**Kick-off: six-person washfountain with foot controls**

Factories, schools and stadiums need to get whole shifts and classes washed quickly, without hands touching taps. We will build a round stainless steel washfountain for six people, with air-operated foot controls and no electricity. We expect to sell 150 a year, built to order.

**Use**
- Six people wash at once, each with at least 600 mm of rim and a foot control under their own nozzle. Water stops when the foot lifts.
- Everything stays inside a 1,550 mm circle. The rim is 750 to 960 mm high. The top is at most 1,200 mm high, so that staff can see across.
- Each control is pressed up to 500 times a day, with less than 100 N. It survives a 700 N stamp.
- Floors are mopped and often wet.

**Water**
- Hot and cold arrive on 1/2 in NPT stops at up to 8.6 bar, the hot at up to 82 °C.
- Users get 35 to 43 °C, at no more than 1.9 L/min each, the limit for public taps.
- Nozzles end at least 25 mm above the rim, as the plumbing code asks.
- Waste leaves through the installer's 1-1/2 in slip-joint pipework, inside the fixture.

**Strength and handling**
- People lean and sit on these things: 1,100 N straight down, anywhere on the rim or on the edge of whatever carries the nozzles, must not bend it permanently.
- It is fixed to concrete with 3/8 in anchors.
- Dry mass is at most 105 kg, for the fitters' lifting gear.
- Parts that wear can be reached without moving the fixture.

**Cost**
The works cost should stay under 2,800 dollars, with tooling spread over three years. Six stations multiply every extra dollar by six, so look there first.

Processes and suppliers are open.

## Design

**What six users and a heavy visitor ask for**

The rim share and the floor circle bracket the basin: 600 mm each needs 1,146 mm across, and the room allows 1,550 mm. I take 1,372 mm, which gives 718 mm each. The rim stands at 870 mm and the basin floor at 700 mm.

Three loads size the structure: 1,100 N on the rim, 1,100 N on the nozzle head, and 700 N on a button. Water at 8.6 bar sizes the valves. Station pieces are made 900 times a year and the large ones 150 times, so moulds are worth considering only at the stations.

**A pedestal that reaches out under the rim**

A slim 600 mm pedestal would leave more toe room. But 1,100 N on the rim then bends the basin over the pedestal's edge with 1,100 × 0.386 = 425 N·m, and the supply hoses, whose loops reach almost 320 mm from the axis, don't fit inside. At 818 mm across, the moment is 305 N·m and the hoses have room.

The shell is 2 mm 304, rolled and seam welded. At 3 mm it would gain about 12 kg (1.5 m² × 1 mm), which the mass limit cannot spare. Two rings stiffen it, and the lower one takes the anchors.

**The head pulls on the basin floor**

A riser in the middle carries a hexagonal head with one nozzle per face. The cover's corner is 227 mm from the axis, so a person there applies 1,100 × 0.227 = 250 N·m.

If the riser only stood on the 3 mm basin floor, the flat part, 314 mm in radius, would see about 3.6 M/(a t²) = 3.6 × 250,000/(314 × 9) = 320 MPa. 304 may yield at 205 MPa. So the 156 mm tube runs through the basin to a 5 mm bracket on two folded cross members under the upper ring. The flange is 10 mm thick and the head floor 5 mm. At 4 mm, the corner load would bring the floor to an estimated 208 MPa; at 5 mm it comes to 208 × (4/5)² = 133 MPa.

Five slots in the head floor let the fitter turn the head until each nozzle is over its button. The nozzles point 45° down, and their lowest edge is 31 mm above the rim. The riser takes the centre, so there are two drains. They sit 406 mm apart, to suit a stock 16 in centre-outlet waste.

**Where the valves live**

A valve beside each button would need no air tube. But each foot box would then need a supply line and a nozzle line, with their joints down on a wet floor. I hang all six valves on one plate inside the pedestal, in two coupled rows of three. The supply runs straight through each valve base, so one mould serves both rows.

One thermostatic mixer feeds everything. Six would give personal temperatures, but the cost aim rules them out.

**Opening 8.6 bar with a puff of air**

The first choice is to lift the valve directly with air. An 8 mm seat at 0.86 MPa holds 43 N. At 0.3 bar that takes a diaphragm of 1,430 mm² before any return spring, and a stem sliding through a water seal 500 times a day.

I use a pilot valve instead. Air pushes a ring magnet down 4.2 mm. Through a non-magnetic 316 cup it lifts a 430 steel disk off a 0.9 mm pilot hole. The disk is held by 0.86 × 1.77 mm² = 1.5 N of water and 0.6 N of spring, against an estimated 3 N of magnet pull. The pilot has 2.25 times the area of the 0.6 mm bypass, so the chamber above the water diaphragm empties and the supply lifts the diaphragm. No water seal slides.

The air diaphragm has about 760 mm² of working area and sweeps at least 760 × 4.2 = 3.2 cm³. The rubber dome under the button displaces about 7.3 cm³, and the surplus raises the pressure.

**A button that can be stamped on**

The button travels 6 mm, then its cap lands on a steel sleeve, so a stamp misses the pump. The sleeve bears on a 2.5 mm cover backed by a 3 mm plate. Across the 89 mm between the cover's sides, 700 × 89/4 = 15.6 N·m gives about 85 MPa at the button hole.

A foot seldom lands in the middle. I estimate that an edge tread would jam the pin at a friction of about 0.3, which dry stainless on stainless can reach. A PTFE-lined bush runs near 0.1. The cap's skirt laps over the sleeve's round collar and sheds mop water. The dome is the return spring.

**Plug-in water joints**

Each valve socket takes an O-ring spigot held by a wire clip. Pressure pushes a fitting out with 0.86 × 227 mm² = 195 N. The clip bears on a 7 mm long ring of plastic at the mouth. The bore is 18.2 mm past the clip's slots and 17 mm beyond, so the O-ring is squeezed only after it has passed the slot edges.

**How it is made at these numbers**

- *Basin:* spun from 3 mm 304, with the rim rolled down in a second set-up. This needs generous radii and a centre hole, which the riser fills.
- *Sheet pieces:* laser cut, folded or rolled, and TIG welded, with no dies to pay for. Holes keep clear of bends or are drilled after folding.
- *Valve base, actuator body, air cover:* moulded in PP-GF30. They need even walls and draft, and the base a side core for each port.
- *Dome, diaphragms and bumper:* compression moulded; NBR for air, EPDM for water.
- *Pump cap and body, adapters, couplings:* turned acetal. They are threaded or few, so moulds would not pay.
- *Button, spray base and drain:* turned 303.
- *Head cover:* routed solid surface, 6 mm thick.

Bought in are the mixer (with a check valve and screen in each inlet), checkstop, hoses, tubes and their fittings, 0.5 gpm spray outlets, magnets, bushes, O-rings and screws.

**Order of assembly**

1. Press the captive nuts into the bare shell and the loose cross member. Weld the pedestal, then the basin with its riser. Weld the head tray.
2. Fit the drains, build the nozzles into the head and screw it to the riser. Stack each valve and close it with four screws. Couple the rows, screw them to the plate and hang the plate.
3. Add checkstop, hoses and mixer.
4. Build button and pump on each foot cover. Push the air tube on its barb above the open box, draw the slack back into the pedestal, and screw the cover down.
5. Run the water lines. Test every station, then close the covers.

**Check against the brief**

- Six users, 600 mm each: met, 718 mm, stations 60° apart with each button under its nozzle.
- 1,550 mm circle: met, 1,372 mm. Rim: met, 870 mm. Top: met, 1,057 mm.
- No electricity: met. Water stops when the foot lifts: to be tested; springs and the supply pressure close the valve.
- Under 100 N: to be tested. I estimate 60 N in the middle of the cap; at its edge, friction in the bush adds to that and could use up the margin. The force there has yet to be calculated.
- 700 N stamp: to be tested; 85 MPa worked in the tread.
- 500 presses a day on wet floors: to be tested. The button has no wiper, and only the dome returns it. If grit makes it stick, it needs a wiper and a stronger return.
- 8.6 bar: missed. The sockets' slot corners come to an estimated 28 MPa, against about 35 in fatigue, so first mouldings need a pressure test. The sockets need thicker walls at the slots, sized for burst and for creep at 43 °C as well as fatigue before the mould is cut, and a taller valve base to keep them off the plate behind. The crossover tube is under pressure all the time, so it is PEX rated for 8.6 bar at 43 °C, which plain LDPE is not. All tube fittings are acetal, ordered for the same. The short hose is ordered without a rating and needs this one too. The six water lines are LDPE, and under pressure whenever they run, since the nozzles throttle them at the far end. They must become rated tube too. PEX would do, but with bends of six diameters, 57 mm, the first corner from a top valve takes 57 × tan 54° = 78 mm of a 75 mm run. The runs from the top valves to the riser must be laid out again and tried.
- 1/2 in NPT supplies: met by the hoses' ends. 35 to 43 °C: not shown. The mixer is rated for it, but its order names no flow. It must hold the range from one user's 1.9 L/min to six users' 11.4.
- 82 °C: met by the ratings ordered for the hot supply hose and the mixer, the only parts that see it.
- 1.9 L/min: not shown at full pressure. The outlets are rated 0.5 gpm, or 1.89 L/min, but at no stated pressure. Pressure-regulated ones must be ordered that hold this up to 8.6 bar.
- 25 mm above the rim: met, 31 mm.
- 1-1/2 in waste and 3/8 in anchors: met, with 38.1 mm tails and 11 mm holes.
- 1,100 N on the rim: to be tested, once the stress from the 305 N·m in the 3 mm basin is worked out. On the head: to be tested; a corner load comes to an estimated 133 MPa in the 5 mm floor, against the 205 MPa at which 304 may yield.
- 105 kg: to be tested, at an estimated 104.4 kg. The head's supports cost 4 kg, and I keep them. The two access covers are 1.2 mm thick. At 2 mm they would add 3.0 kg (0.47 m² × 0.8 mm) and make it 107.4 kg, but the thinner sheet dents sooner. The thicker sockets must keep within the 0.6 kg left. These are estimates, so the first fountain must be weighed.
- Service in place: to be tried. Two covers open 600 × 300 mm windows, but the top valves' centres lie 85 mm above the window's edge.
- Cost: not costed. Parts, labour and tooling, spread over 3 × 150 = 450 fountains, must be added up before moulds are ordered. One mixer, one valve base for both rows and sheet work without dies serve it.

One more weak spot is altitude. The air has an estimated 4 N to spare on the magnet at sea level, but only 0.7 N at 1,600 m. That is too little to trust to an estimate. The buyer must say how high the sites lie, and for high ones the dome must displace more air.

**Strained sockets and unrated water lines**

The model that follows doesn't yet have the thicker sockets, the taller valve base and the rated water lines and short hose asked for above at 8.6 bar. All of them hold up its release.

design.py (build123d, millimetres) builds the pieces and their assembly, and ends with product, the parts list, where each made piece names the folder of its shop programs. Its other words: bodies: what moves as one, the first standing still; joins: how the copies of a body hold; joints: a tree, each at 0 in the pose drawn; stops: copies that meet at the end of a range; springs: their two ends; order: each copy with the way it comes from, and how far; show: about six seconds of the product at work; carries: the load of its use; yearly: how many are made in a year; spec: the ratings, loads, sizes and flows of such a product. Part 1 of 2:

FILE: design.py
"""Six-station round washfountain with pneumatic foot controls."""
from math import cos, degrees, radians, sin, sqrt, tan
from build123d import *

STATIONS = (150, 210, 270, 90, 30, 330)  # in the order of their valves: left row downward, then right row
SHEET, HEAVY, PLATE = 2, 3, 5  # stainless thicknesses
DRAFT = 1
UP, DOWN = (Align.CENTER, Align.CENTER, Align.MIN), (Align.CENTER, Align.CENTER, Align.MAX)
CUT = Mode.SUBTRACT

# Threads (diameter, pitch) and clearance holes
M3, M4, M5, M6 = (3, 0.5), (4, 0.7), (5, 0.8), (6, 1)
CLEAR = {3: 3.4, 4: 4.5, 6: 6.6}
SUNK_HEAD = 6.72  # ISO 10642 M3
CLINCH_HOLE, SPRING_WASHER = 8.7, (9, 4.3, 0.5)
G_QUARTER, NPT_HALF = (13.16, 1.337), (21.3, 1.814)  # ISO 228 G1/4 and 1/2-14 NPT
AERATOR = (20.64, 0.941)  # 13/16-27 UNS

# Basin and riser
BASIN_R, RIM_Z, RIM_R, SKIRT_Z, FLOOR_Z = 686, 870, 10, 842, 700
FLOOR_R, FLOOR_BLEND, WALL_SLOPE, KNEE_R, KNEE_BLEND = 357, 133, 36, 475, 350
BRIM_SLOPE = 23
DRAIN_X, DRAIN_HOLE = 203, 46
RISER_D, RISER_BORE = 156, 150
RISER_Z, RISER_HOLE = 680, RISER_D + 0.4  # the riser runs on through the basin and a bracket on the cross members
FLANGE_D, FLANGE_H, FLANGE_PCD, FLANGE_SCREWS = 208, 10, 186, 5

# Pedestal
PEDESTAL_R = 409
INNER_R = PEDESTAL_R - SHEET
PEDESTAL_H = FLOOR_Z + (INNER_R - FLOOR_R) * tan(radians(WALL_SLOPE)) - HEAVY / cos(radians(WALL_SLOPE))
SEAM = 0.1  # degrees of butt weld
DOORS, DOOR_W, DOOR_H, DOOR_T, DOOR_Z, DOOR_CORNER = (270, 90), 660, 356, 1.2, 350, 6  # thin covers, to save mass
DOOR_SCREWS = [(a, z) for a in (-44.5, 0, 44.5) for z in (-165, 165)]  # degrees and height from the cover's middle
WINDOW_W, WINDOW_H, WINDOW_CORNER = 600, 300, 25
AIR_HOLE, AIR_Z = 10, 30  # with a grommet
RING_R, RING_W, RING_Z, ANCHOR_R, ANCHOR_D = INNER_R - 0.2, 50, 686, 380, 11  # the seam is closed round these rings; 3/8 in floor anchors
BEAM_L, BEAM_H, BEAM_LEG, BEAM_Y = 765, 76, 30, 100  # a cross member on each side of the riser
BEAM_Z = RING_Z - BEAM_H / 2
BEAM_SCREWS = [(x, z) for x in (-70, 70) for z in (-18, 18)]
BRACKET = (200, 2 * BEAM_Y + 40)

# Head
HEAD_AF, HEAD_Z, HEAD_H = 381, 899, 152
HEAD_IN = HEAD_AF / 2 - SHEET
HEAD_TOP = HEAD_Z + HEAD_H
HEAD_FLOOR_T = 5  # for a person's weight on the head's edge
TOP_AF, TOP_T, TOP_SCREW_R, TOP_SCREWS = 394, 6, 180, (30, 150, 210, 330)
TOP_HOLE, TOP_SINK_D, TOP_SINK = 6.6, 11, 3  # the heads lie flush and bear flat, and the top has room to swell
TAB_W, TAB_L = 24, 18
SLOT_L = 16  # the head is turned in these slots until each nozzle is over its button

# Spray head
SPRAY_Z, SPRAY_R, SPRAY_LAND, SPRAY_TILT, SPRAY_FLAT = 36, 22, 2, 45, 17
SHANK, SHANK_L, SPRAY_BORE = (20, 1.5), 16, 8
SHANK_LAND, KEY_FLAT, KEY_PLAY = 1.8, 8.5, 0.1  # a plain land centres it in the wall, and a flat in a D-hole keeps its aim
SOCKET_DEPTH, SOCKET_TAP, SOCKET_DRILL = 8, 6.5, 19.7
PORT_DEPTH, PORT_TAP, PORT_DRILL = 14, 11.5, 11.8  # G1/4 port; the connector's O-ring seals on the shank's end
NOZZLE_D, NOZZLE_L = 28, 17

# Drain. The two 1-1/2 in tails, 16 in apart, take the slip joints of the installer's centre-outlet waste, which has room under the valves
DOME_R, DOME_FLAT, DOME_EDGE, DOME_H, SEAT_R, SEAT_H = 29.5, 20, 5, 8, 27, 3
NECK, NECK_L, TAIL_D, TAIL_L, TAIL_BORE, GRID_Z = (45, 1.5), 22, 38.1, 72, 35, 5
LAND_L = 6.5  # plain neck for the gasket, so that no water runs down the thread
GRID_D, GRID = 4.5, ((0, 1), (7, 6), (14, 12))  # rings of holes: radius, count
NOTCH_D, NOTCH_R, NOTCHES = 40, 35.5, 4
WASHER_D, WASHER_BORE, GASKET_T, GASKET_SET = 60, 45.4, 3, 2.5
LOCKNUT_AF, LOCKNUT_H, LOCKNUT_FLANGE = 52, 10, 3

# Foot housing: x runs outward from the pedestal's axis
FOOT_T, FOOT_W, FOOT_H, CREST_X, NOSE_X, TREAD_SLOPE = 2.5, 94, 76, 463, 555, 30
NOSE_Z, LIP_Z = FOOT_H - (NOSE_X - CREST_X) * tan(radians(TREAD_SLOPE)), 0  # the lip stands on the floor and carries the tread
TREAD_L = (NOSE_X - CREST_X) / cos(radians(TREAD_SLOPE))
FOOT_FLAT, CHEEK_H, CHEEK_GAP, CHEEK_CUT, CHEEK_END = 81, 19, 2, 4, 102
FOOT_BACK = sqrt((PEDESTAL_R + 0.5) ** 2 - (FOOT_FLAT / 2) ** 2)
SIDE_SCREW_DROP, SIDE_SCREW_BACK, SIDE_SCREW_DOWN = 12.5, 30, 82
BOX_W, BOX_FRONT, BOX_H, BOX_FRONT_H = FOOT_W - 2 * FOOT_T - 0.6, NOSE_X - FOOT_T - 0.6, FOOT_H - 2 * FOOT_T, 19
BOX_BACK, BOX_END = sqrt(PEDESTAL_R ** 2 - (BOX_W / 2 - FOOT_T) ** 2), BOX_FRONT - 2 * FOOT_T - 1.5
BOX_RETURN, RETURN_Z = 15, 6.5  # relief under the front corners
BACKER, CORNER_SCREWS, BUTTON_HOLE = (97, 79), (87, 69), 22.5  # tread plate under the slope

# Button and air pump: z = 0 on the tread
STROKE, CAP_D, CAP_H, CAP_BORE, EDGE = 6, 36, 15, 30, 1
SLEEVE_D, SLEEVE_AF, SLEEVE_H, SLEEVE_L, SLEEVE_THREAD = 29, 27, 8, 14, (22, 1.5)
SLEEVE_FLAT = 5.5  # the flats end below the cap's skirt, which laps over a round collar and sheds mop water
BUSH_D, BUSH_L, BUSH_TOP, BUSH_FIT = 14, 20, SLEEVE_H - 0.5, 0.04  # PTFE lined, so that a tread on the cap's edge doesn't bind the pin
CAP_Z, CAP_ROOF = STROKE + 0.5, SLEEVE_H + STROKE  # the cap lands on the sleeve
PIN_BORE, PIN_PLAY, PIN_HEAD, PIN_FOOT, PIN_SPAN = 12, 0.06, 34, -17, 24  # its head is the pump's piston
PIN_THREAD, PIN_TIP, CAP_TAP, CAP_DRILL = (5, 0.5), 5.2, 6, 6.75
PUMP_D, PUMP_THREAD, PUMP_ROOM, SPANNER_D, SPANNER_SPAN = 65, (58, 1.5), 50, 3, 42
PUMP_TOP, PUMP_SPLIT, PUMP_ROOF, PUMP_CLAMP = -FOOT_T - HEAVY, -11, -13, -23  # pump cap
PUMP_FLOOR, PUMP_BACK, PUMP_BOSS, PUMP_BOSS_D = -25.5, -30, -33, 14  # pump body
PUMP_AF, PUMP_FLAT = 60, 3  # its spanner flats
# The dome, 70 Shore A, displaces 7.3 cm3 and makes 0.3 bar with 60 N at the foot; its preload holds the button out with 3 N
DOME_T, DOME_BEND, DOME_RIM_R, DOME_IN_R, DOME_PRELOAD = 1.6, 5, 27.9, 23, 0.6
SQUEEZE, STRETCH = 0.25, 0.4  # rubber is drawn free: so far into each face that it seals on, and so tight on a stem

# Valve, water side: z = 0 on the base's joint face; the supply runs along x, the outlet along y
VALVE_W, VALVE_CORNER, VALVE_SCREWS, BOSS_D, FLANGE_T, WALL, ROOT = 50, 5.5, 39, 9.5, 3, 2.5, 0.6
PIPE_Y, PIPE_Z, PIPE_BORE, FEED_D, BASE_H = -10.5, -11, 9, 6, 24
MOUTH, SOCKET_D, SOCKET_BORE, SOCKET_L = 45, 25, 17, 17  # for size 015 O-rings
SLOT_WEB = 11  # between the clip's slots; these webs and the ring at the mouth hold the fitting against the water
ENTRY_BORE, ENTRY_L, LEAD_L = 18.2, 9.3, 1.7  # the ring passes the clip's slots unsqueezed, then a 20 degree lead-in
SEAT_BORE, SEAT_D, SEAT_Z = 8, 11, -2
CHAMBER_R, CHAMBER_Z, RECESS_R, RECESS_Z = 13, -4.6, 17.3, -2.4  # supply chamber, and recess for the diaphragm's rim
INSERT_D, INSERT_L, INSERT_BOSS, CORE_HOLE = 5.6, 8, 10.5, 3.3  # for M4 heat-set inserts and 4.2 tapping screws
PORT_INSERT_D, PORT_INSERT_L, PORT_BOSS = 6.4, 6, 12  # M5 heat-set inserts for the air barbs
WEB, PAD_R, PAD_BACK, PAD_RIM, STEM_D, STEM_BORE, PRONG_T, PRONG_Z = 0.8, 9.5, 1.6, 3.2, 7.6, 3, 1.2, -7
PILOT, PILOT_LAND, PILOT_Z, BYPASS, BYPASS_X, PIP_D = 0.9, 1.5, 2.4, 0.6, 7.2, 2.4  # the pilot has 2.25 times the bypass's area
DISK_D, DISK_T, DISK_Z, DISK_HOLE, DISK_VENTS, BUMPER_D, SPRING_PIP = 26, 0.5, 3.4, 3, 8, 5, 4.2
LIFT, DISK_LIFT, MAGNET_STROKE = 1.3, 1.6, 4.2  # the open seat leaves a ring of 22 mm2, as much as a 5 bore
CUP_T, CUP_WALL, CUP_R, CUP_RIM, NIPPLE_BORE, NIPPLE_D, NIPPLE_Z = 1, 1.5, 13.9, 19, 6, 12.6, 9.8  # barrier cup, for 8.6 bar
CUP_ROOF = DISK_Z + DISK_T + DISK_LIFT

# Valve, air side. Pushed down, the magnet pulls the seated disk with 3 N against 2.1 N of spring and 8.6 bar on the pilot,
# then holds it with 12 N; back at rest it pulls the lifted disk with 0.45 N against the spring's 1.4 N
MAGNET_D, MAGNET_BORE, MAGNET_H, MAGNET_GAP = 26.75, 16, 5, 0.5
MAGNET_TOP = CUP_ROOF + CUP_T + MAGNET_GAP + MAGNET_STROKE + MAGNET_H
KEEPER_T, KEEPER_BORE, KEEPER_RIM, KEEPER_SKIRT, KEEPER_POCKET = 0.8, 26.9, 17.8, 3.5, 1.2  # magnet cup
KEEPER_Z, KEEPER_TOP = MAGNET_TOP - KEEPER_SKIRT, MAGNET_TOP + KEEPER_POCKET + KEEPER_T
BODY_H, BODY_R, BODY_NECK, RIB_T, VENT_D, VENT_Z = 17.5, 18.1, 15.7, 2, 2, 7
GLAND_R, GLAND_Z = 17.8, CUP_WALL + 1.2  # for a 32 x 1.5 O-ring
AIR_PAD_R, AIR_PAD_Z, BEAD_R, BEAD_H = 13, 19.3, 20.9, 2  # the air diaphragm, 65 Shore A, sweeps 3.6 cm3 and pushes with 19 N
LID_FLANGE, LID_R = 21.5, 19.2  # the cover's room clears the diaphragm's fold
LID_Z, LID_TOP, POCKET_D, POCKET_Z, REST_R, BARB_Y, BARB_Z = 23, 25.5, 6.4, 27.3, 9.5, 12, 30.5  # air cover

# Springs: wire, outside diameter, active coils, free and fitted length
WATER_SPRING = (0.4, 5.2, 4, 7.1, NIPPLE_Z - DISK_Z - DISK_T)  # 0.6 to 1.4 N
MAGNET_SPRING = (1.1, 15.2, 2, 14, MAGNET_TOP + KEEPER_POCKET - CUP_ROOF - CUP_T)  # 7 to 16.5 N
AIR_SPRING = (0.4, 5.2, 8, 14, POCKET_Z - AIR_PAD_Z)  # 1.5 to 0.5 N

# Plug-in joints
SPIGOT_D, SPIGOT_L, SHOULDER_D, WATERWAY, COLLAR_D, COLLAR_T = 16.8, 16.5, ENTRY_BORE - 0.2, 9, 20, 2
RING_ROOT, CLIP_ROOT = 14.4, 14  # the gland is 1.3 deep, as ISO 3601-2 asks for a 1.78 cord
RING_AT, RING_GROOVE, CLIP_AT, CLIP_GROOVE, CLIP_WIRE, CLIP_BEND = 13.5, 2.4, 8, 2, 1.5, 3
ADAPTER_D, ADAPTER_AF, ADAPTER_L = 22, 19, 15  # port adapter, tapped G1/4 for a stock elbow
INLET_D, INLET_L, INLET_SCREWS, SCREW_DEPTH, NIPPLE_L, NPT_GRIP = 40, 18, 22, 13, 21, 14  # inlet adapter, with a 1/2 NPT nipple
CLIP_LEG = [(SOCKET_D / 2 + 1, 6.7), (5, 6.7), (0, 8), (-5, 6.7), (-9.5, 8.5)]  # from the bridge to the flared tip

# Manifold, on a plate that hangs from the cross member
VALVE_X, VALVE_Z, VALVE_PITCH = 50.5, 585, 2 * MOUTH + COLLAR_T
PANEL_Y, PANEL_W, PANEL_LEG, PANEL_BOTTOM, PANEL_TOP = BEAM_Y - SHEET, 280, 30, 337, 680
ELBOW_RISE, ELBOW_REACH, GRIP, CONNECTOR_L, BARB_RISE, BARB_ROOT = 15, 32, 14, 28, 4.5, 6  # fittings
STOP_L, MIXER_ARM = 60, 38  # checkstop and mixer
HOSE_NUT, HOSE_GRIP, SHORT_HOSE, HOSE_LOOP, HOSE_BEND = 18, 11, 152, (270, -100), 45
WATER_LINE, LINE_BEND, LINE_REACH, LINE_SPACING, BUNDLE_R = (9.5, 6.4), 35, (75, 95, 115), 35, 45  # 3/8 x 1/4 in tube
AIR_TUBE, AIR_BEND, AIR_REACH = (3.2, 1.6), 15, (54, 47, 40)  # 1/8 x 1/16 in tube
AIR_LOOP = [(220, -120), (290, -120), (290, 0)]  # service loop: it pays out through the grommet when the foot cover is lifted


def lean(height):
    return height * tan(radians(DRAFT))


def relief(thread):
    """Width and diameter of the groove that ends an outside thread."""
    return max(2 * thread[1], 1.5), thread[0] - 1.6 * thread[1]


def turned(*points):
    """Revolves a half section of (r, z) or (r, z, corner radius) points about z."""
    with BuildPart() as body:
        with BuildSketch(Plane.XZ) as section:
            Polygon(*[p[:2] for p in points], align=None)
            for r, z, radius in (p for p in points if len(p) == 3):
                fillet(section.vertices().sort_by_distance((r, z))[0], radius)
        revolve(axis=Axis.Z)
    return body.part


def shell(line, thickness, side):
    """Revolves a sheet whose one face follows the line."""
    with BuildPart() as body:
        with BuildSketch(Plane.XZ):
            with BuildLine():
                add(line)
                offset(amount=thickness, side=side)
            make_face()
        revolve(axis=Axis.Z)
    return body.part


def rolled(radius, width, height, corner, depth=SHEET):
    """A rounded rectangle of sheet, rolled about z to the given middle radius and centred on +x."""
    angle = degrees(width / radius)
    with BuildPart() as body:
        with BuildSketch(Plane.XZ.rotated((0, 0, -angle / 2))):
            with Locations((radius, 0)):
                Rectangle(depth, height)
        revolve(axis=Axis.Z, revolution_arc=angle)
        fillet([e for e in body.edges() if abs(e.length - depth) < 0.01], corner)
    return body.part


def make_tube(outer, bore, length):
    with BuildPart() as tube:
        with BuildSketch():
            Circle(outer / 2)
            Circle(bore / 2, mode=CUT)
        extrude(amount=length)
    return tube.part


def swept(line, outer, bore=0):
    with BuildPart() as tube:
        with BuildSketch(Plane(line @ 0, z_dir=line % 0)):
            Circle(outer / 2)
            if bore:
                Circle(bore / 2, mode=CUT)
        sweep(path=line)
    return tube.part


def channel(width, leg, thickness):
    """Section of a folded channel: the web's outer face on y = 0, the legs toward +y."""
    with BuildSketch() as section:
        with BuildLine():
            FilletPolyline((-width / 2, leg), (-width / 2, 0), (width / 2, 0), (width / 2, leg), radius=2 * thickness)
            offset(amount=thickness, side=Side.LEFT)
        make_face()
    return section.sketch


def radial(angle, radius, z):
    """A place on a wall: its z points outward, its x upward."""
    return Rot(0, 0, angle) * Plane((radius, 0, z), x_dir=(0, 0, 1), z_dir=(1, 0, 0)).location


# ---------------------------------------------------------------- basin and pedestal
def basin_line():
    knee_z = FLOOR_Z + (KNEE_R - FLOOR_R) * tan(radians(WALL_SLOPE))
    corner_z = RIM_Z - RIM_R + RIM_R / tan(radians(45 - BRIM_SLOPE / 2))
    return FilletPolyline((RISER_HOLE / 2, FLOOR_Z), (FLOOR_R, FLOOR_Z), (KNEE_R, knee_z), (BASIN_R, corner_z), (BASIN_R, SKIRT_Z),
                          radius=[FLOOR_BLEND, KNEE_BLEND, RIM_R])


def make_basin():
    bowl = shell(basin_line(), HEAVY, Side.RIGHT)
    with BuildPart() as basin:
        add(bowl)
        with Locations((DRAIN_X, 0, FLOOR_Z), (-DRAIN_X, 0, FLOOR_Z)):
            Hole(DRAIN_HOLE / 2, 2 * HEAVY)
    return basin.part


def make_riser():
    return make_tube(RISER_D, RISER_BORE, HEAD_Z - FLANGE_H - RISER_Z)


def make_riser_flange():
    with BuildPart() as flange:
        with BuildSketch():
            Circle(FLANGE_D / 2)
            Circle(RISER_BORE / 2, mode=CUT)
        extrude(amount=FLANGE_H)
        with PolarLocations(FLANGE_PCD / 2, FLANGE_SCREWS):
            Hole(M6[0] / 2)
    return flange.part


def make_pedestal():
    window = rolled(INNER_R + SHEET / 2, WINDOW_W, WINDOW_H, WINDOW_CORNER, 2 * SHEET)
    with BuildPart() as pedestal:
        with BuildSketch(Plane.XZ.rotated((0, 0, SEAM / 2))):
            with Locations((INNER_R, 0)):
                Rectangle(SHEET, PEDESTAL_H, align=Align.MIN)
        revolve(axis=Axis.Z, revolution_arc=360 - SEAM)
        with Locations([Pos(0, 0, DOOR_Z) * Rot(0, 0, a) for a in DOORS]):
            add(window, mode=CUT)
        with Locations([radial(door + a, PEDESTAL_R, DOOR_Z + z) for door in DOORS for a, z in DOOR_SCREWS]):
            Hole(CLINCH_HOLE / 2, 2 * SHEET)
        with Locations([radial(a, PEDESTAL_R, AIR_Z) for a in STATIONS]):
            Hole(AIR_HOLE / 2, 2 * SHEET)
    return pedestal.part


def make_pedestal_ring():
    with BuildPart() as ring:
        with BuildSketch():
            Circle(RING_R)
            Circle(RING_R - RING_W, mode=CUT)
            with PolarLocations(ANCHOR_R, len(STATIONS)):
                Circle(ANCHOR_D / 2, mode=CUT)
        extrude(amount=HEAVY)
    return ring.part


def make_access_cover():
    panel = rolled(PEDESTAL_R + DOOR_T / 2, DOOR_W, DOOR_H, DOOR_CORNER, DOOR_T)
    with BuildPart() as cover:
        add(panel)
        with Locations([radial(a, PEDESTAL_R, z) for a, z in DOOR_SCREWS]):
            Hole(CLEAR[6] / 2, 2 * SHEET)
    return cover.part


def make_cross_member():
    section = channel(BEAM_H, BEAM_LEG, SHEET)
    with BuildPart() as beam:
        with BuildSketch(Plane.ZY):
            add(section)
        extrude(amount=BEAM_L / 2, both=True)
        with Locations(Plane.XZ), Locations(BEAM_SCREWS):
            Hole(CLINCH_HOLE / 2, SHEET)
    return beam.part


def make_riser_bracket():
    with BuildPart() as bracket:
        with BuildSketch():
            RectangleRounded(*BRACKET, PLATE)
            Circle(RISER_HOLE / 2, mode=CUT)
        extrude(amount=PLATE)
    return bracket.part


def panel_screws():
    """(x, z) of the screws that hold the valves and the inlet adapter from behind."""
    legs = [(place * Pos(s * VALVE_SCREWS / 2, s * VALVE_SCREWS / 2)).position for place in VALVES for s in (-1, 1)]
    feet = [(INLET * Pos(0, s * INLET_SCREWS / 2, INLET_L / 2)).position for s in (-1, 1)]
    return [(p.X, p.Z) for p in legs + feet]


def make_valve_plate():
    section = channel(PANEL_W, PANEL_LEG, SHEET)
    with BuildPart() as plate:
        with BuildSketch(Plane.XY.offset(PANEL_BOTTOM)):
            add(section, rotation=180)
        extrude(amount=PANEL_TOP - PANEL_BOTTOM)
        with Locations(Plane.XZ):
            with Locations([(x, BEAM_Z + z) for x, z in BEAM_SCREWS]):
                Hole(CLEAR[6] / 2, SHEET)
            with Locations(panel_screws()):
                Hole(CLEAR[4] / 2, SHEET)
    return plate.part


# ---------------------------------------------------------------- head
def spray_hole():
    """The D-hole for a spray base; its flat lies toward +x."""
    with BuildSketch() as hole:
        Circle(SHANK[0] / 2 + KEY_PLAY)
        split(bisect_by=Plane.YZ.offset(KEY_FLAT + KEY_PLAY), keep=Keep.BOTTOM)
    return hole.sketch


def make_head_wall():
    """Three faces of the hexagon, the middle one toward +x; bend radii at the corners"""
    corners = [Vector(HEAD_IN / cos(radians(30)), 0).rotate(Axis.Z, a) for a in (-90, -30, 30, 90)]
    hole = spray_hole()
    with BuildPart() as wall:
        with BuildSketch():
            with BuildLine():
                FilletPolyline(corners, radius=SHEET)
                offset(amount=SHEET, side=Side.RIGHT)
            make_face()
        extrude(amount=HEAD_H)
        with BuildSketch(*[radial(a, HEAD_IN, SPRAY_Z) for a in (-60, 0, 60)]):
            add(hole)
        extrude(amount=2 * SHEET, both=True, mode=CUT)
    return wall.part

def make_head_floor():
    with BuildPart() as floor:
        with BuildSketch() as plan:
            RegularPolygon(HEAD_IN - 0.1, 6, major_radius=False)
            fillet(plan.vertices(), SHEET)
            Circle(RISER_BORE / 2, mode=CUT)
            with PolarLocations(FLANGE_PCD / 2, FLANGE_SCREWS):
                SlotOverall(SLOT_L, CLEAR[6], rotation=90, mode=CUT)
        extrude(amount=HEAD_FLOOR_T)
    return floor.part


def make_head_tab():
    with BuildPart() as tab:
        with Locations((HEAD_IN - TOP_SCREW_R - TAB_L / 2, 0)):
            Box(TAB_L, TAB_W, PLATE, align=UP)
        fillet(tab.edges().filter_by(Axis.Z).group_by(Axis.X)[0], PLATE)
        Hole(M5[0] / 2)
    return tab.part

def make_top_cover():
    with BuildPart() as cover:
        with BuildSketch():
            RegularPolygon(TOP_AF / 2, 6, major_radius=False)
        extrude(amount=TOP_T)
        with Locations([Rot(0, 0, a) * Pos(TOP_SCREW_R, 0, TOP_T) for a in TOP_SCREWS]):
            CounterBoreHole(TOP_HOLE / 2, TOP_SINK_D / 2, TOP_SINK)
    return cover.part


SPRAY_MOUTH = Pos(0, 0, SPRAY_LAND) * Rot(0, -SPRAY_TILT, 0) * Pos(0, 0, SPRAY_FLAT)


def spray_line():
    """The outside of the spray base, from the crown to the end of the shank."""
    groove, root = relief(SHANK)
    r, start = SHANK[0] / 2, -SHANK_LAND - groove
    with BuildLine() as line:
        CenterArc((0, SPRAY_LAND), SPRAY_R, 90, -90)
        Polyline((SPRAY_R, SPRAY_LAND), (SPRAY_R, 0), (r, 0), (r, -SHANK_LAND), (root / 2, -SHANK_LAND), (root / 2, start), (r, start),
                 (r, 1 - SHANK_L), (r - 1, -SHANK_L), (0, -SHANK_L))
    return line.line


def make_spray_base():
    outside = spray_line()
    with BuildPart() as base:
        with BuildSketch(Plane.XZ):
            with BuildLine():
                add(outside)
                Line((0, -SHANK_L), (0, SPRAY_LAND + SPRAY_R))
            make_face()
        revolve(axis=Axis.Z)
        split(bisect_by=Plane(SPRAY_MOUTH), keep=Keep.BOTTOM)
        with Locations((KEY_FLAT, 0)):
            Box(SHANK[0], SHANK[0], SHANK_L, align=(Align.MIN, Align.CENTER, Align.MAX), mode=CUT)
        with Locations(SPRAY_MOUTH):
            for d, depth in ((AERATOR[0], SOCKET_TAP), (SOCKET_DRILL, SOCKET_DEPTH), (SPRAY_BORE, SPRAY_FLAT)):
                Cylinder(d / 2, depth, align=DOWN, mode=CUT)
        with Locations((0, 0, -SHANK_L)):
            for d, depth in ((G_QUARTER[0], PORT_TAP), (PORT_DRILL, PORT_DEPTH), (SPRAY_BORE + 1, SHANK_L + 2 * SPRAY_LAND)):
                Cylinder(d / 2, depth, align=UP, mode=CUT)
    return base.part


# ---------------------------------------------------------------- drain
def dome_line():
    return FilletPolyline((GRID[-1][0], DOME_H), (DOME_FLAT, DOME_H), (DOME_R, DOME_EDGE), radius=DOME_FLAT)


def make_drain():
    groove, root = relief(NECK)
    dome, r = dome_line(), NECK[0] / 2
    with BuildPart() as drain:
        with BuildSketch(Plane.XZ):
            with BuildLine():
                add(dome)
                Polyline(dome @ 1, (DOME_R, SEAT_H), (SEAT_R, SEAT_H), (SEAT_R, 0), (r, 0),
                         (r, -LAND_L), (root / 2, -LAND_L), (root / 2, -LAND_L - groove), (r, -LAND_L - groove),
                         (r, 1 - NECK_L), (r - 1, -NECK_L), (TAIL_D / 2, -NECK_L), (TAIL_D / 2, -TAIL_L), (TAIL_BORE / 2, -TAIL_L),
                         (TAIL_BORE / 2, GRID_Z), (0, GRID_Z), (0, DOME_H), dome @ 0)
            make_face()
        revolve(axis=Axis.Z)
        for radius, count in GRID:
            with Locations((0, 0, DOME_H)), PolarLocations(radius, count):
                Hole(GRID_D / 2, DOME_H - GRID_Z)
        with PolarLocations(NOTCH_R, NOTCHES):  # side inlets, level with the floor
            Cylinder(NOTCH_D / 2, SEAT_H, align=UP, mode=CUT)
    return drain.part


def make_drain_gasket():
    return make_tube(WASHER_D, NECK[0] - 0.8, GASKET_T)


def make_drain_washer():
    return make_tube(WASHER_D, WASHER_BORE, SHEET)


def make_drain_nut():
    with BuildPart() as nut:
        Cylinder(WASHER_D / 2, LOCKNUT_H, align=DOWN)
        with BuildSketch(Plane.XY.offset(-LOCKNUT_FLANGE)):
            Circle(WASHER_D)
            RegularPolygon(LOCKNUT_AF / 2, 6, major_radius=False, mode=CUT)
        extrude(amount=-LOCKNUT_H, mode=CUT)
        Hole(NECK[0] / 2)
    return nut.part


# ---------------------------------------------------------------- foot housing
CREST = Pos(CREST_X, 0, FOOT_H)
SLOPE = CREST * Rot(0, TREAD_SLOPE, 0)
TREAD = SLOPE * Pos(TREAD_L / 2, 0, 0)
SIDE_SCREWS = [face * Pos(x, side * FOOT_W / 2, -SIDE_SCREW_DROP) * Rot(-90 * side, 0, 0)
               for face, x in ((CREST, -SIDE_SCREW_BACK), (SLOPE, SIDE_SCREW_DOWN)) for side in (-1, 1)]


def cheek_outlines():
    """The cover's side flanges as (x, depth), from the crest: one behind it, one down the slope."""
    back, top = FOOT_BACK - CREST_X, 2 * FOOT_T
    return ([(back, top), (back, CHEEK_H), (-CHEEK_GAP - CHEEK_CUT, CHEEK_H), (-CHEEK_GAP, top)],
            [(CHEEK_GAP, top), (CHEEK_GAP + CHEEK_CUT, CHEEK_H), (CHEEK_END - CHEEK_CUT, CHEEK_H), (CHEEK_END, top)])


def make_foot_cover():
    section = channel(FOOT_W, CHEEK_H, FOOT_T)
    with BuildPart() as cover:
        with BuildSketch(Plane.XZ):
            with BuildLine():
                FilletPolyline((FOOT_BACK, FOOT_H), (CREST_X, FOOT_H), (NOSE_X, NOSE_Z), (NOSE_X, LIP_Z), radius=2 * FOOT_T)
                offset(amount=FOOT_T, side=Side.RIGHT)
            make_face()
        extrude(amount=FOOT_FLAT / 2, both=True)
        for face, outline in zip((CREST, SLOPE), cheek_outlines()):
            start, end = outline[0][0], outline[-1][0]
            with BuildPart():
                with BuildSketch(Plane(face * Pos(start, 0, 0) * Rot(0, 90, 0) * Rot(0, 0, -90))):
                    add(section)
                extrude(amount=end - start)
                with BuildSketch(Plane(face * Rot(-90, 0, 0))):
                    Polygon((start, 0), *outline, (end, 0), align=None)
                extrude(amount=FOOT_W, both=True, mode=Mode.INTERSECT)
        Cylinder(PEDESTAL_R + 0.5, FOOT_H + 1, align=UP, mode=CUT)
        with Locations(SIDE_SCREWS):
            Hole(CLEAR[4] / 2, FOOT_T)
        with Locations(TREAD):
            Hole(BUTTON_HOLE / 2, FOOT_T)
            with GridLocations(*CORNER_SCREWS, 2, 2):
                CounterSinkHole(CLEAR[3] / 2, SUNK_HEAD / 2, FOOT_T, 90)
    return cover.part


def box_outline():
    """The top edge of the foot box's side wall, as (x, z)."""
    return [(BOX_BACK, BOX_H), (CREST_X - FOOT_T, BOX_H), (BOX_END, BOX_FRONT_H)]


def make_foot_box():
    tray, nose = channel(BOX_W, BOX_H, FOOT_T), channel(BOX_W, BOX_FRONT - BOX_END, FOOT_T)
    with BuildPart() as box:
        with BuildSketch(Plane.YZ.offset(BOX_BACK)):
            add(tray)
        extrude(amount=BOX_END - BOX_BACK)
        with BuildSketch(Plane.XZ):
            Polygon((BOX_BACK, 0), (BOX_END, 0), *box_outline()[::-1], align=None)
        extrude(amount=BOX_W, both=True, mode=Mode.INTERSECT)
        with BuildSketch(Plane.XY.offset(RETURN_Z)):  # the side walls turn in behind the cover's lip
            with Locations((BOX_FRONT, 0)):
                add(nose, rotation=90)
                Rectangle(BOX_W, BOX_W - 2 * BOX_RETURN, mode=CUT)
        extrude(amount=BOX_FRONT_H - RETURN_Z)
        Cylinder(PEDESTAL_R, BOX_H, align=UP, mode=CUT)
        with Locations(SIDE_SCREWS):
            Hole(M4[0] / 2, 3 * FOOT_T)
    return box.part


def make_tread_plate():
    with BuildPart() as plate:
        with BuildSketch():
            RectangleRounded(*BACKER, 4)
            Circle(BUTTON_HOLE / 2, mode=CUT)
        extrude(amount=HEAVY)
        with GridLocations(*CORNER_SCREWS, 2, 2):
            Hole(M3[0] / 2)
    return plate.part


# ---------------------------------------------------------------- button and air pump
def make_button_cap():
    with BuildPart() as cap:
        with Locations((0, 0, CAP_Z)):
            Cylinder(CAP_D / 2, CAP_H, align=UP)
            fillet(cap.edges().sort_by(Axis.Z)[-1], EDGE)
            Cylinder(CAP_BORE / 2, CAP_ROOF - CAP_Z, align=UP, mode=CUT)
        with Locations((0, 0, CAP_ROOF)):
            Cylinder(PIN_THREAD[0] / 2, CAP_TAP, align=UP, mode=CUT)
            Cylinder((PIN_THREAD[0] - PIN_THREAD[1]) / 2, CAP_DRILL, align=UP, mode=CUT)
    return cap.part


def make_button_pin():
    groove, root = relief(PIN_THREAD)
    tip, r, shank = CAP_ROOF + PIN_TIP, PIN_THREAD[0] / 2, (PIN_BORE - PIN_PLAY) / 2
    body = turned((0, tip), (r - 0.5, tip), (r, tip - 0.5), (r, CAP_ROOF + groove), (root / 2, CAP_ROOF + groove), (root / 2, CAP_ROOF),
                  (shank, CAP_ROOF), (shank, -SLEEVE_L), (PIN_HEAD / 2, -SLEEVE_L), (PIN_HEAD / 2, PIN_FOOT, EDGE), (0, PIN_FOOT))
    with BuildPart() as pin:
        add(body)
        with GridLocations(PIN_SPAN, 0, 2, 1):  # a pin spanner holds it while the cap is tightened
            Hole(SPANNER_D / 2)
    return pin.part


def make_button_sleeve():
    groove, root = relief(SLEEVE_THREAD)
    r = SLEEVE_THREAD[0] / 2
    body = turned((BUSH_D / 2, SLEEVE_H), (SLEEVE_D / 2 - 0.5, SLEEVE_H), (SLEEVE_D / 2, SLEEVE_H - 0.5), (SLEEVE_D / 2, 0), (root / 2, 0),
                  (root / 2, -groove), (r, -groove), (r, 1 - SLEEVE_L), (r - 1, -SLEEVE_L), (BUSH_D / 2, -SLEEVE_L))
    with BuildPart() as sleeve:
        add(body)
        with PolarLocations(SLEEVE_AF / 2, 2):  # spanner flats
            Box(SLEEVE_D, SLEEVE_D, SLEEVE_FLAT, align=(Align.MIN, Align.CENTER, Align.MIN), mode=CUT)
    return sleeve.part


PUMP_VENT = radial(0, PUMP_D / 2, (PUMP_TOP + PUMP_SPLIT) / 2)


def make_pump_cap():
    groove, root = relief(PUMP_THREAD)
    r = PUMP_THREAD[0] / 2
    body = turned((SLEEVE_THREAD[0] / 2, PUMP_TOP), (PUMP_D / 2, PUMP_TOP), (PUMP_D / 2, PUMP_SPLIT), (root / 2, PUMP_SPLIT),
                  (root / 2, PUMP_SPLIT - groove), (r, PUMP_SPLIT - groove), (r, PUMP_CLAMP + 1), (r - 1, PUMP_CLAMP),
                  (PUMP_ROOM / 2, PUMP_CLAMP), (PUMP_ROOM / 2, PUMP_ROOF), (SLEEVE_THREAD[0] / 2, PUMP_ROOF))
    with BuildPart() as cap:
        add(body)
        with GridLocations(SPANNER_SPAN, 0, 2, 1):  # for a pin spanner
            Hole(SPANNER_D / 2)
        with Locations(PUMP_VENT):  # vents the room over the dome
            Hole(VENT_D / 2, (PUMP_D - SPANNER_SPAN) / 2)
    return cap.part


def make_pump_body():
    with BuildPart() as pump:
        with Locations((0, 0, PUMP_SPLIT)):
            Cylinder(PUMP_D / 2, PUMP_SPLIT - PUMP_BACK, align=DOWN)
            chamfer(pump.edges().sort_by(Axis.Z)[0], EDGE)
            Cylinder(PUMP_BOSS_D / 2, PUMP_SPLIT - PUMP_BOSS, align=DOWN)
            CounterBoreHole(PORT_INSERT_D / 2, PUMP_THREAD[0] / 2, PUMP_SPLIT - PUMP_FLOOR)
        with Locations((0, 0, PUMP_BACK)), PolarLocations(PUMP_AF / 2, 2):
            Box(PUMP_D, PUMP_D, PUMP_FLAT, align=(Align.MIN, Align.CENTER, Align.MIN), mode=CUT)
    return pump.part


def make_pump_dome():
    crown = PIN_FOOT + DOME_PRELOAD  # the dome keeps the pin out against its shoulder
    top, bottom = PUMP_CLAMP + SQUEEZE, PUMP_FLOOR - SQUEEZE
    with BuildPart() as dome:
        with BuildSketch(Plane.XZ):
            with BuildLine():
                for inset in (0, DOME_T):
                    r, z = DOME_IN_R + DOME_T - inset, crown - inset
                    FilletPolyline((0, z), (r, z), (r, top), radius=DOME_BEND - inset)
                Line((0, crown), (0, crown - DOME_T))
                Polyline((DOME_IN_R, top), (DOME_IN_R, bottom), (DOME_RIM_R, bottom), (DOME_RIM_R, top), (DOME_IN_R + DOME_T, top))
            make_face()
        revolve(axis=Axis.Z)
    return dome.part


# ---------------------------------------------------------------- valve
def port(origin, outward):
    return Plane(origin, x_dir=(0, 0, 1), z_dir=outward).location


PORTS = [port((MOUTH, PIPE_Y, PIPE_Z), (1, 0, 0)), port((-MOUTH, PIPE_Y, PIPE_Z), (-1, 0, 0)), port((0, MOUTH, PIPE_Z), (0, 1, 0))]
PORT_BORES = (PIPE_BORE, PIPE_BORE, SEAT_BORE)


def port_core(bore):
    """The hollow behind one port's mouth, to the middle of the base."""
    return turned((0, 0), (ENTRY_BORE / 2 + 0.3, 0), (ENTRY_BORE / 2, -0.6), (ENTRY_BORE / 2, -ENTRY_L), (SOCKET_BORE / 2, -ENTRY_L - LEAD_L),
                  (SOCKET_BORE / 2, -SOCKET_L), (bore / 2 + lean(MOUTH - SOCKET_L) / 2, -SOCKET_L), (bore / 2, -MOUTH), (0, -MOUTH))


def make_valve_base():
    back = VALVE_W / 2 - MOUTH
    socket = turned((0, 0), (SOCKET_D / 2, 0), (SOCKET_D / 2, back + 2), (PIPE_BORE / 2 + WALL, back), (0, back))
    bowl = turned((0, 0), (RECESS_R + WALL, 0), (RECESS_R + WALL, -FLANGE_T), (CHAMBER_R + 2, CHAMBER_Z - WALL), (0, CHAMBER_Z - WALL))
    chamber = turned((SEAT_D / 2, CHAMBER_Z, ROOT), (CHAMBER_R, CHAMBER_Z, ROOT), (CHAMBER_R, RECESS_Z), (RECESS_R, RECESS_Z), (RECESS_R, 0), (0, 0),
                     (0, PIPE_Z - SEAT_BORE / 2), (SEAT_BORE / 2 - lean(SOCKET_L), PIPE_Z - SEAT_BORE / 2), (SEAT_BORE / 2, SEAT_Z), (SEAT_D / 2, SEAT_Z))
    cores = [place * port_core(bore) for place, bore in zip(PORTS, PORT_BORES)]
    with BuildPart() as base:
        with BuildSketch():
            RectangleRounded(VALVE_W, VALVE_W, VALVE_CORNER)
        extrude(amount=-FLANGE_T)
        add(bowl)
        for place, bore in zip(PORTS, PORT_BORES):
            r = bore / 2 + WALL
            with BuildSketch(Plane(place).offset(back)):
                Circle(r)
                Polygon((0, -r), (-PIPE_Z, -r - lean(-PIPE_Z)), (-PIPE_Z, r + lean(-PIPE_Z)), (0, r), align=None)
            extrude(amount=-VALVE_W / 2)
        Cone(SEAT_BORE / 2 + 2, SEAT_BORE / 2 + WALL, SEAT_BORE / 2 + WALL - PIPE_Z, align=DOWN)
        with Locations(PORTS):
            add(socket)
            with Locations((0, 0, -CLIP_AT)), GridLocations(0, 2 * SLOT_WEB, 1, 2):  # slots for the clip
                Box(2 * SOCKET_D, SLOT_WEB, CLIP_GROOVE, mode=CUT)
        with GridLocations(VALVE_SCREWS, VALVE_SCREWS, 2, 2):
            Cone(INSERT_BOSS / 2 - lean(BASE_H), INSERT_BOSS / 2, BASE_H, align=DOWN)
            Cone(INSERT_D / 2 - 0.05, INSERT_D / 2 + 0.05, INSERT_L + 1, align=DOWN, mode=CUT)
            with Locations((0, 0, -BASE_H)):
                Cone(CORE_HOLE / 2 + 0.05, CORE_HOLE / 2 - 0.1, BASE_H - INSERT_L - 3, align=UP, mode=CUT)
        add([chamber, *cores], mode=CUT)
        with Locations((0, -(CHAMBER_R + SEAT_D / 2) / 2, CHAMBER_Z)):  # from the supply into the chamber
            Cone(FEED_D / 2 - lean(FEED_D), FEED_D / 2, CHAMBER_Z - PIPE_Z, align=DOWN, mode=CUT)
        with BuildSketch():  # coring over the pipes
            with Locations((0, PIPE_Y)):
                Rectangle(VALVE_W - 4, PIPE_BORE)
            Rectangle(PIPE_BORE, VALVE_W / 2 - 2, align=UP[1:])
            Circle(RECESS_R + 1.5, mode=CUT)
        extrude(amount=CHAMBER_Z, taper=DRAFT, mode=CUT)
    return base.part


def diaphragm(pad, rim):
    """A pad and a rim bead, each (inner r, outer r, bottom, top), joined by a rolling web."""
    middle, radius = (pad[1] + rim[0]) / 2, (rim[0] - pad[1]) / 2
    with BuildPart() as rubber:
        with BuildSketch(Plane.XZ):
            with Locations((middle, pad[3])):
                Circle(radius + WEB)
                Circle(radius, mode=CUT)
                Rectangle(2 * middle, middle, align=(Align.CENTER, Align.MAX), mode=CUT)
            for inner, outer, bottom, top in (pad, rim):
                with Locations((inner, bottom)):
                    Rectangle(outer - inner, top - bottom, align=Align.MIN)
        revolve(axis=Axis.Z)
    return rubber.part


def make_water_diaphragm():
    body = diaphragm(((STEM_D - STRETCH) / 2, PAD_R + 1, SEAT_Z - SQUEEZE, 0), (CHAMBER_R, RECESS_R - 0.3, RECESS_Z - SQUEEZE, SQUEEZE))
    with BuildPart() as rubber:
        add(body)
        with Locations((BYPASS_X, 0)):
            Hole((PIP_D - STRETCH) / 2)
    return rubber.part


def make_pronged_insert():
    body = turned((0, PILOT_Z), (PILOT_LAND / 2, PILOT_Z), (PIP_D, PAD_BACK), (PAD_R - PRONG_T, PAD_BACK, ROOT / 2), (PAD_R - PRONG_T, PAD_RIM), (PAD_R, PAD_RIM),
                  (PAD_R, 0), (STEM_D / 2, 0), (STEM_D / 2, SEAT_Z), (STEM_BORE / 2, SEAT_Z), (STEM_BORE / 2, 0, ROOT), (0, 0))
    with BuildPart() as insert:
        add(body)
        with Locations((0, 0, SEAT_Z)), PolarLocations(STEM_BORE / 2, 3, 60):  # prongs guide it in the seat
            Box((STEM_D - STEM_BORE) / 2 - 0.05, PRONG_T, SEAT_Z - PRONG_Z, align=(Align.MIN, Align.CENTER, Align.MAX))
        with Locations((BYPASS_X, 0)):
            Cylinder(PIP_D / 2, -SEAT_Z, align=DOWN)
            Hole(BYPASS / 2)
        Hole(PILOT / 2)
    return insert.part


def make_actuating_disk():
    with BuildPart() as disk:
        with BuildSketch():
            Circle(DISK_D / 2)
            with Locations((0, 0), (0, DISK_VENTS), (0, -DISK_VENTS)):
                Circle(DISK_HOLE / 2, mode=CUT)
        extrude(amount=DISK_T)
    return disk.part


def make_bumper():
    with BuildPart() as bumper:
        Cylinder(BUMPER_D / 2, DISK_Z - PILOT_Z + 0.15, align=DOWN)
        Cylinder(DISK_HOLE / 2, DISK_T, align=UP)
        with Locations((0, 0, DISK_T)):
            Cone(SPRING_PIP / 2, DISK_HOLE / 2, 1.5, align=UP)
    return bumper.part

def make_barrier_cup():
    """Turned, since its depth sets the disk's lift; the nipple holds the water spring and centres the magnet spring."""
    outer, top = CUP_R + CUP_WALL, CUP_ROOF + CUP_T
    return turned((0, NIPPLE_Z), (NIPPLE_BORE / 2, NIPPLE_Z), (NIPPLE_BORE / 2, CUP_ROOF), (CUP_R, CUP_ROOF, ROOT / 2), (CUP_R, 0, ROOT / 2),
                  (CUP_RIM, 0), (CUP_RIM, CUP_WALL), (outer, CUP_WALL, ROOT), (outer, top), (NIPPLE_D / 2, top),
                  (NIPPLE_D / 2, NIPPLE_Z + CUP_T), (0, NIPPLE_Z + CUP_T))

def make_magnet_cup():
    """Turned, since its rim sets the magnet's gap; the magnet spring stands in the pocket."""
    r, pocket = KEEPER_BORE / 2, MAGNET_TOP + KEEPER_POCKET
    return turned((DISK_HOLE / 2, pocket), (MAGNET_BORE / 2, pocket), (MAGNET_BORE / 2, MAGNET_TOP), (r, MAGNET_TOP), (r, KEEPER_Z),
                  (KEEPER_RIM, KEEPER_Z), (KEEPER_RIM, KEEPER_Z + KEEPER_T), (r + KEEPER_T, KEEPER_Z + KEEPER_T),
                  (r + KEEPER_T, KEEPER_TOP, EDGE), (DISK_HOLE / 2, KEEPER_TOP))


def make_actuator_body(vent=True):
    outer, under = BODY_R + WALL, BODY_H - FLANGE_T
    tube = turned((CUP_RIM + 0.2, 0), (outer, 0), (outer + lean(under), under), (outer, BODY_H), (BODY_R + lean(under) / 2, BODY_H),
                  (BODY_R, GLAND_Z + WALL, ROOT), (BODY_NECK, GLAND_Z + WALL), (BODY_NECK, GLAND_Z), (GLAND_R, GLAND_Z, ROOT / 2),
                  (GLAND_R, CUP_WALL), (CUP_RIM + 0.2, CUP_WALL))  # the last step clamps the barrier cup's rim
    with BuildPart() as body:
        with BuildSketch(Plane.XY.offset(under)):
            RectangleRounded(VALVE_W, VALVE_W, VALVE_CORNER)
            Circle(outer - 1, mode=CUT)
        extrude(amount=FLANGE_T)
        add(tube)
        with BuildSketch(Plane.XY.offset(GLAND_Z + WALL)):  # four ribs stop the magnet cup
            with PolarLocations(BODY_R - 1, 4, 45):
                Rectangle(2.4, RIB_T)
        extrude(amount=KEEPER_Z - MAGNET_STROKE - GLAND_Z - WALL, taper=DRAFT)
        with GridLocations(VALVE_SCREWS, VALVE_SCREWS, 2, 2):
            Cone(BOSS_D / 2 - lean(under), BOSS_D / 2, under, align=UP)
            Cone(CLEAR[4] / 2, CLEAR[4] / 2 + lean(BODY_H) / 2, BODY_H, align=UP, mode=CUT)
        fillet(body.faces().filter_by(Plane.XY).filter_by(lambda f: abs(f.center().Z - under) < 0.01).sort_by(SortBy.AREA)[-1].inner_wires().edges(), ROOT)
        if vent:  # for the room under the air diaphragm
            with Locations(radial(0, outer, VENT_Z)):
                Hole(VENT_D / 2, WALL + 1)
    return body.part


def make_air_diaphragm():
    body = diaphragm((0, AIR_PAD_R, KEEPER_TOP, AIR_PAD_Z), (BODY_R, BEAD_R - 0.3, BODY_H - SQUEEZE, BODY_H + BEAD_H + SQUEEZE))
    with BuildPart() as rubber:
        add(body)
        with Locations((0, 0, KEEPER_TOP)):
            Cylinder((DISK_HOLE + STRETCH) / 2, KEEPER_T, align=DOWN)  # centres the magnet cup
            Cylinder(SPRING_PIP / 2, FLANGE_T, align=UP)  # centres the air spring
    return rubber.part


def make_air_cover():
    crown = turned((0, LID_FLANGE), (LID_R + 3, LID_FLANGE), (LID_R + 1.5, LID_TOP), (POCKET_D / 2 + WALL, LID_TOP, WALL / 2),
                   (POCKET_D / 2 + 2, POCKET_Z + 2), (0, POCKET_Z + 2))
    room = turned((0, BODY_H), (BEAD_R, BODY_H), (BEAD_R, BODY_H + BEAD_H), (LID_R, BODY_H + BEAD_H), (LID_R - 0.5, LID_Z, ROOT),
                  (POCKET_D / 2 + lean(POCKET_D), LID_Z), (POCKET_D / 2, POCKET_Z, ROOT), (0, POCKET_Z))
    with BuildPart() as cover:
        with BuildSketch(Plane.XY.offset(BODY_H)):
            RectangleRounded(VALVE_W, VALVE_W, VALVE_CORNER)
        extrude(amount=LID_FLANGE - BODY_H, taper=DRAFT)
        add(crown)
        with Locations((0, BARB_Y, LID_Z)):
            Cone(PORT_BOSS / 2 + 0.3, PORT_BOSS / 2, BARB_Z - LID_Z, align=UP)
        add(room, mode=CUT)
        with Locations((0, 0, LID_Z)), PolarLocations(REST_R, 3, 30):  # stops for the diaphragm's pad
            Cone(1.2, 1.4, LID_Z - AIR_PAD_Z, align=DOWN)
        with Locations((0, BARB_Y, LID_Z)):
            Cylinder(PORT_INSERT_D / 2, BARB_Z - LID_Z, align=UP, mode=CUT)
        with GridLocations(VALVE_SCREWS, VALVE_SCREWS, 2, 2):
            Hole(CLEAR[4] / 2)
    return cover.part


def spigot():
    """The plug-in end of every fitting, below z = 0: a shoulder that centres it in the mouth, grooves for the clip and the O-ring."""
    r, points = SPIGOT_D / 2, []
    for at, width, land, root in ((CLIP_AT, CLIP_GROOVE, SHOULDER_D / 2, CLIP_ROOT / 2), (RING_AT, RING_GROOVE, r, RING_ROOT / 2)):
        points += [(land, width / 2 - at), (root, width / 2 - at), (root, -width / 2 - at), (r, -width / 2 - at)]
    return turned((0, 0), (SHOULDER_D / 2, 0), *points, (r, 0.5 - SPIGOT_L), (r - 0.5, -SPIGOT_L), (0, -SPIGOT_L))


def make_coupling():
    end = spigot()
    with BuildPart() as coupling:
        with Locations(Pos(), Pos(0, 0, COLLAR_T) * Rot(180, 0, 0)):
            add(end)
        Cylinder(COLLAR_D / 2, COLLAR_T, align=UP)
        Hole(WATERWAY / 2)
    return coupling.part


def make_end_plug():
    end = spigot()
    with BuildPart() as plug:
        add(end)
        Cylinder(COLLAR_D / 2, 2 * COLLAR_T, align=UP)
    return plug.part


def make_port_adapter():
    end = spigot()
    with BuildPart() as adapter:
        Cylinder(ADAPTER_D / 2, ADAPTER_L, align=UP)
        Box(ADAPTER_AF, ADAPTER_D + 1, ADAPTER_L, align=UP, mode=Mode.INTERSECT)  # spanner flats
        add(end)
        Hole(WATERWAY / 2)
        with Locations((0, 0, ADAPTER_L)):
            for d, depth in ((G_QUARTER[0], PORT_TAP), (PORT_DRILL, PORT_DEPTH)):
                Cylinder(d / 2, depth, align=DOWN, mode=CUT)
    return adapter.part


INLET_FOOT = radial(180, BASE_H + PIPE_Z, INLET_L / 2)


def make_inlet_adapter():
    """Its flat is screwed to the valve plate, which so carries the checkstop and the mixer."""
    groove, root = relief(NPT_HALF)
    r, tip, end = NPT_HALF[0] / 2, INLET_L + NIPPLE_L, spigot()
    body = turned((0, 0), (INLET_D / 2, 0), (INLET_D / 2, INLET_L), (root / 2, INLET_L), (root / 2, INLET_L + groove), (r, INLET_L + groove),
                  (r, tip - 1), (r - 1, tip), (0, tip))
    with BuildPart() as adapter:
        add([body, end])
        split(bisect_by=Plane(INLET_FOOT), keep=Keep.BOTTOM)
        Hole(WATERWAY / 2)
        with Locations(INLET_FOOT), GridLocations(0, INLET_SCREWS, 1, 2):
            Hole(CORE_HOLE / 2, SCREW_DEPTH)
    return adapter.part


def clip_line():
    return FilletPolyline(*CLIP_LEG[::-1], *[(x, -y) for x, y in CLIP_LEG], radius=CLIP_BEND)


def make_spring_clip():
    return swept(clip_line(), CLIP_WIRE)


def make_spring(wire, outer, coils, free, fitted):
    return make_tube(outer, outer - 2 * wire, fitted)


# ---------------------------------------------------------------- bought parts
def make_screw(d, length, head, height):
    return turned((0, -length), (d / 2, -length), (d / 2, 0), (head / 2, 0), (head / 2, height / 4), (head / 4, height), (0, height))


def make_sunk_screw(d, length):
    return turned((0, -length), (d / 2, -length), (d / 2, (d - SUNK_HEAD) / 2), (SUNK_HEAD / 2, 0), (0, 0))


def make_clinch_nut():
    return turned((3, -0.9), (CLINCH_HOLE / 2, -0.9), (CLINCH_HOLE / 2, 0), (5.5, 0), (5.5, 4), (3, 4))


def make_insert(d, outer, length):
    return turned((d / 2, 0), (outer / 2, 0), (outer / 2, -length), (d / 2, -length))


def make_grommet():
    r, half = AIR_HOLE / 2, SHEET / 2
    return turned((2, -4), (r - 0.5, -4), (r + 0.7, -half), (r, -half), (r, half), (r + 2, half), (r + 2, 3, 1), (2, 3))


def make_nut(d, across, height):
    with BuildPart() as nut:
        with BuildSketch():
            RegularPolygon(across / 2, 6, major_radius=False)
            Circle(d / 2, mode=CUT)
        extrude(amount=height)
    return nut.part


def make_magnet():
    ring = make_tube(MAGNET_D, MAGNET_BORE, MAGNET_H)
    return chamfer(ring.edges().filter_by(GeomType.CIRCLE).group_by(SortBy.RADIUS)[-1], 0.3)


def make_spray_insert():
    body = turned((SPRAY_BORE / 2, -SOCKET_DEPTH), (9, -SOCKET_DEPTH), (9, 1.5 - SOCKET_TAP),  # its washer lies on the seat
                  (AERATOR[0] / 2, 1.5 - SOCKET_TAP), (AERATOR[0] / 2, 0), (NOZZLE_D / 2, 0), (NOZZLE_D / 2, NOZZLE_L),
                  (12, NOZZLE_L), (12, NOZZLE_L - 1), (0, NOZZLE_L - 1), (0, NOZZLE_L - 2), (11, NOZZLE_L - 2), (SPRAY_BORE / 2, 5))
    with BuildPart() as insert:
        add(body)
        with Locations((0, 0, NOZZLE_L)), PolarLocations(8.5, 12):
            Hole(1.2, 2)
    return insert.part


def make_connector():
    nut = make_nut(WATER_LINE[0], 19, GRIP)
    with BuildPart() as connector:
        Cylinder(G_QUARTER[0] / 2, PORT_TAP - 2.5, align=DOWN)
        Cylinder(9, CONNECTOR_L - GRIP, align=UP)
        Hole(WATER_LINE[1] / 2)
        with Locations((0, 0, CONNECTOR_L - GRIP)):
            add(nut)
    return connector.part


ELBOW_SEAT = Pos(ELBOW_REACH - GRIP, 0, ELBOW_RISE) * Rot(0, 90, 0)


def make_elbow():
    nut = make_nut(WATER_LINE[0], 19, GRIP)
    way = swept(FilletPolyline((0, 0, -PORT_TAP), (0, 0, ELBOW_RISE), ELBOW_SEAT.position, radius=4), WATER_LINE[1])
    with BuildPart() as elbow:
        Cylinder(G_QUARTER[0] / 2, PORT_TAP - 2.5, align=DOWN)
        Cylinder(9, 4, align=UP)
        Cylinder(7.5, ELBOW_RISE + 7.5, align=UP)
        with Locations(ELBOW_SEAT):
            Cylinder(7, ELBOW_REACH - GRIP, align=DOWN)
            add(nut)
        add(way, mode=CUT)
    return elbow.part


def make_barb():
    with BuildPart() as barb:
        Cylinder(M5[0] / 2, 4.5, align=DOWN)
        Box(8, 8, 8, align=UP)
        with Locations(Pos(0, 0, BARB_RISE) * Rot(0, 90, 0)):
            Cylinder(AIR_TUBE[1] / 2 + 0.2, BARB_ROOT + 6, align=UP)
            Cylinder(0.6, BARB_ROOT + 6, align=UP, mode=CUT)
        with Locations((0, 0, BARB_RISE + 1)):
            Cylinder(1, 12, align=DOWN, mode=CUT)
    return barb.part
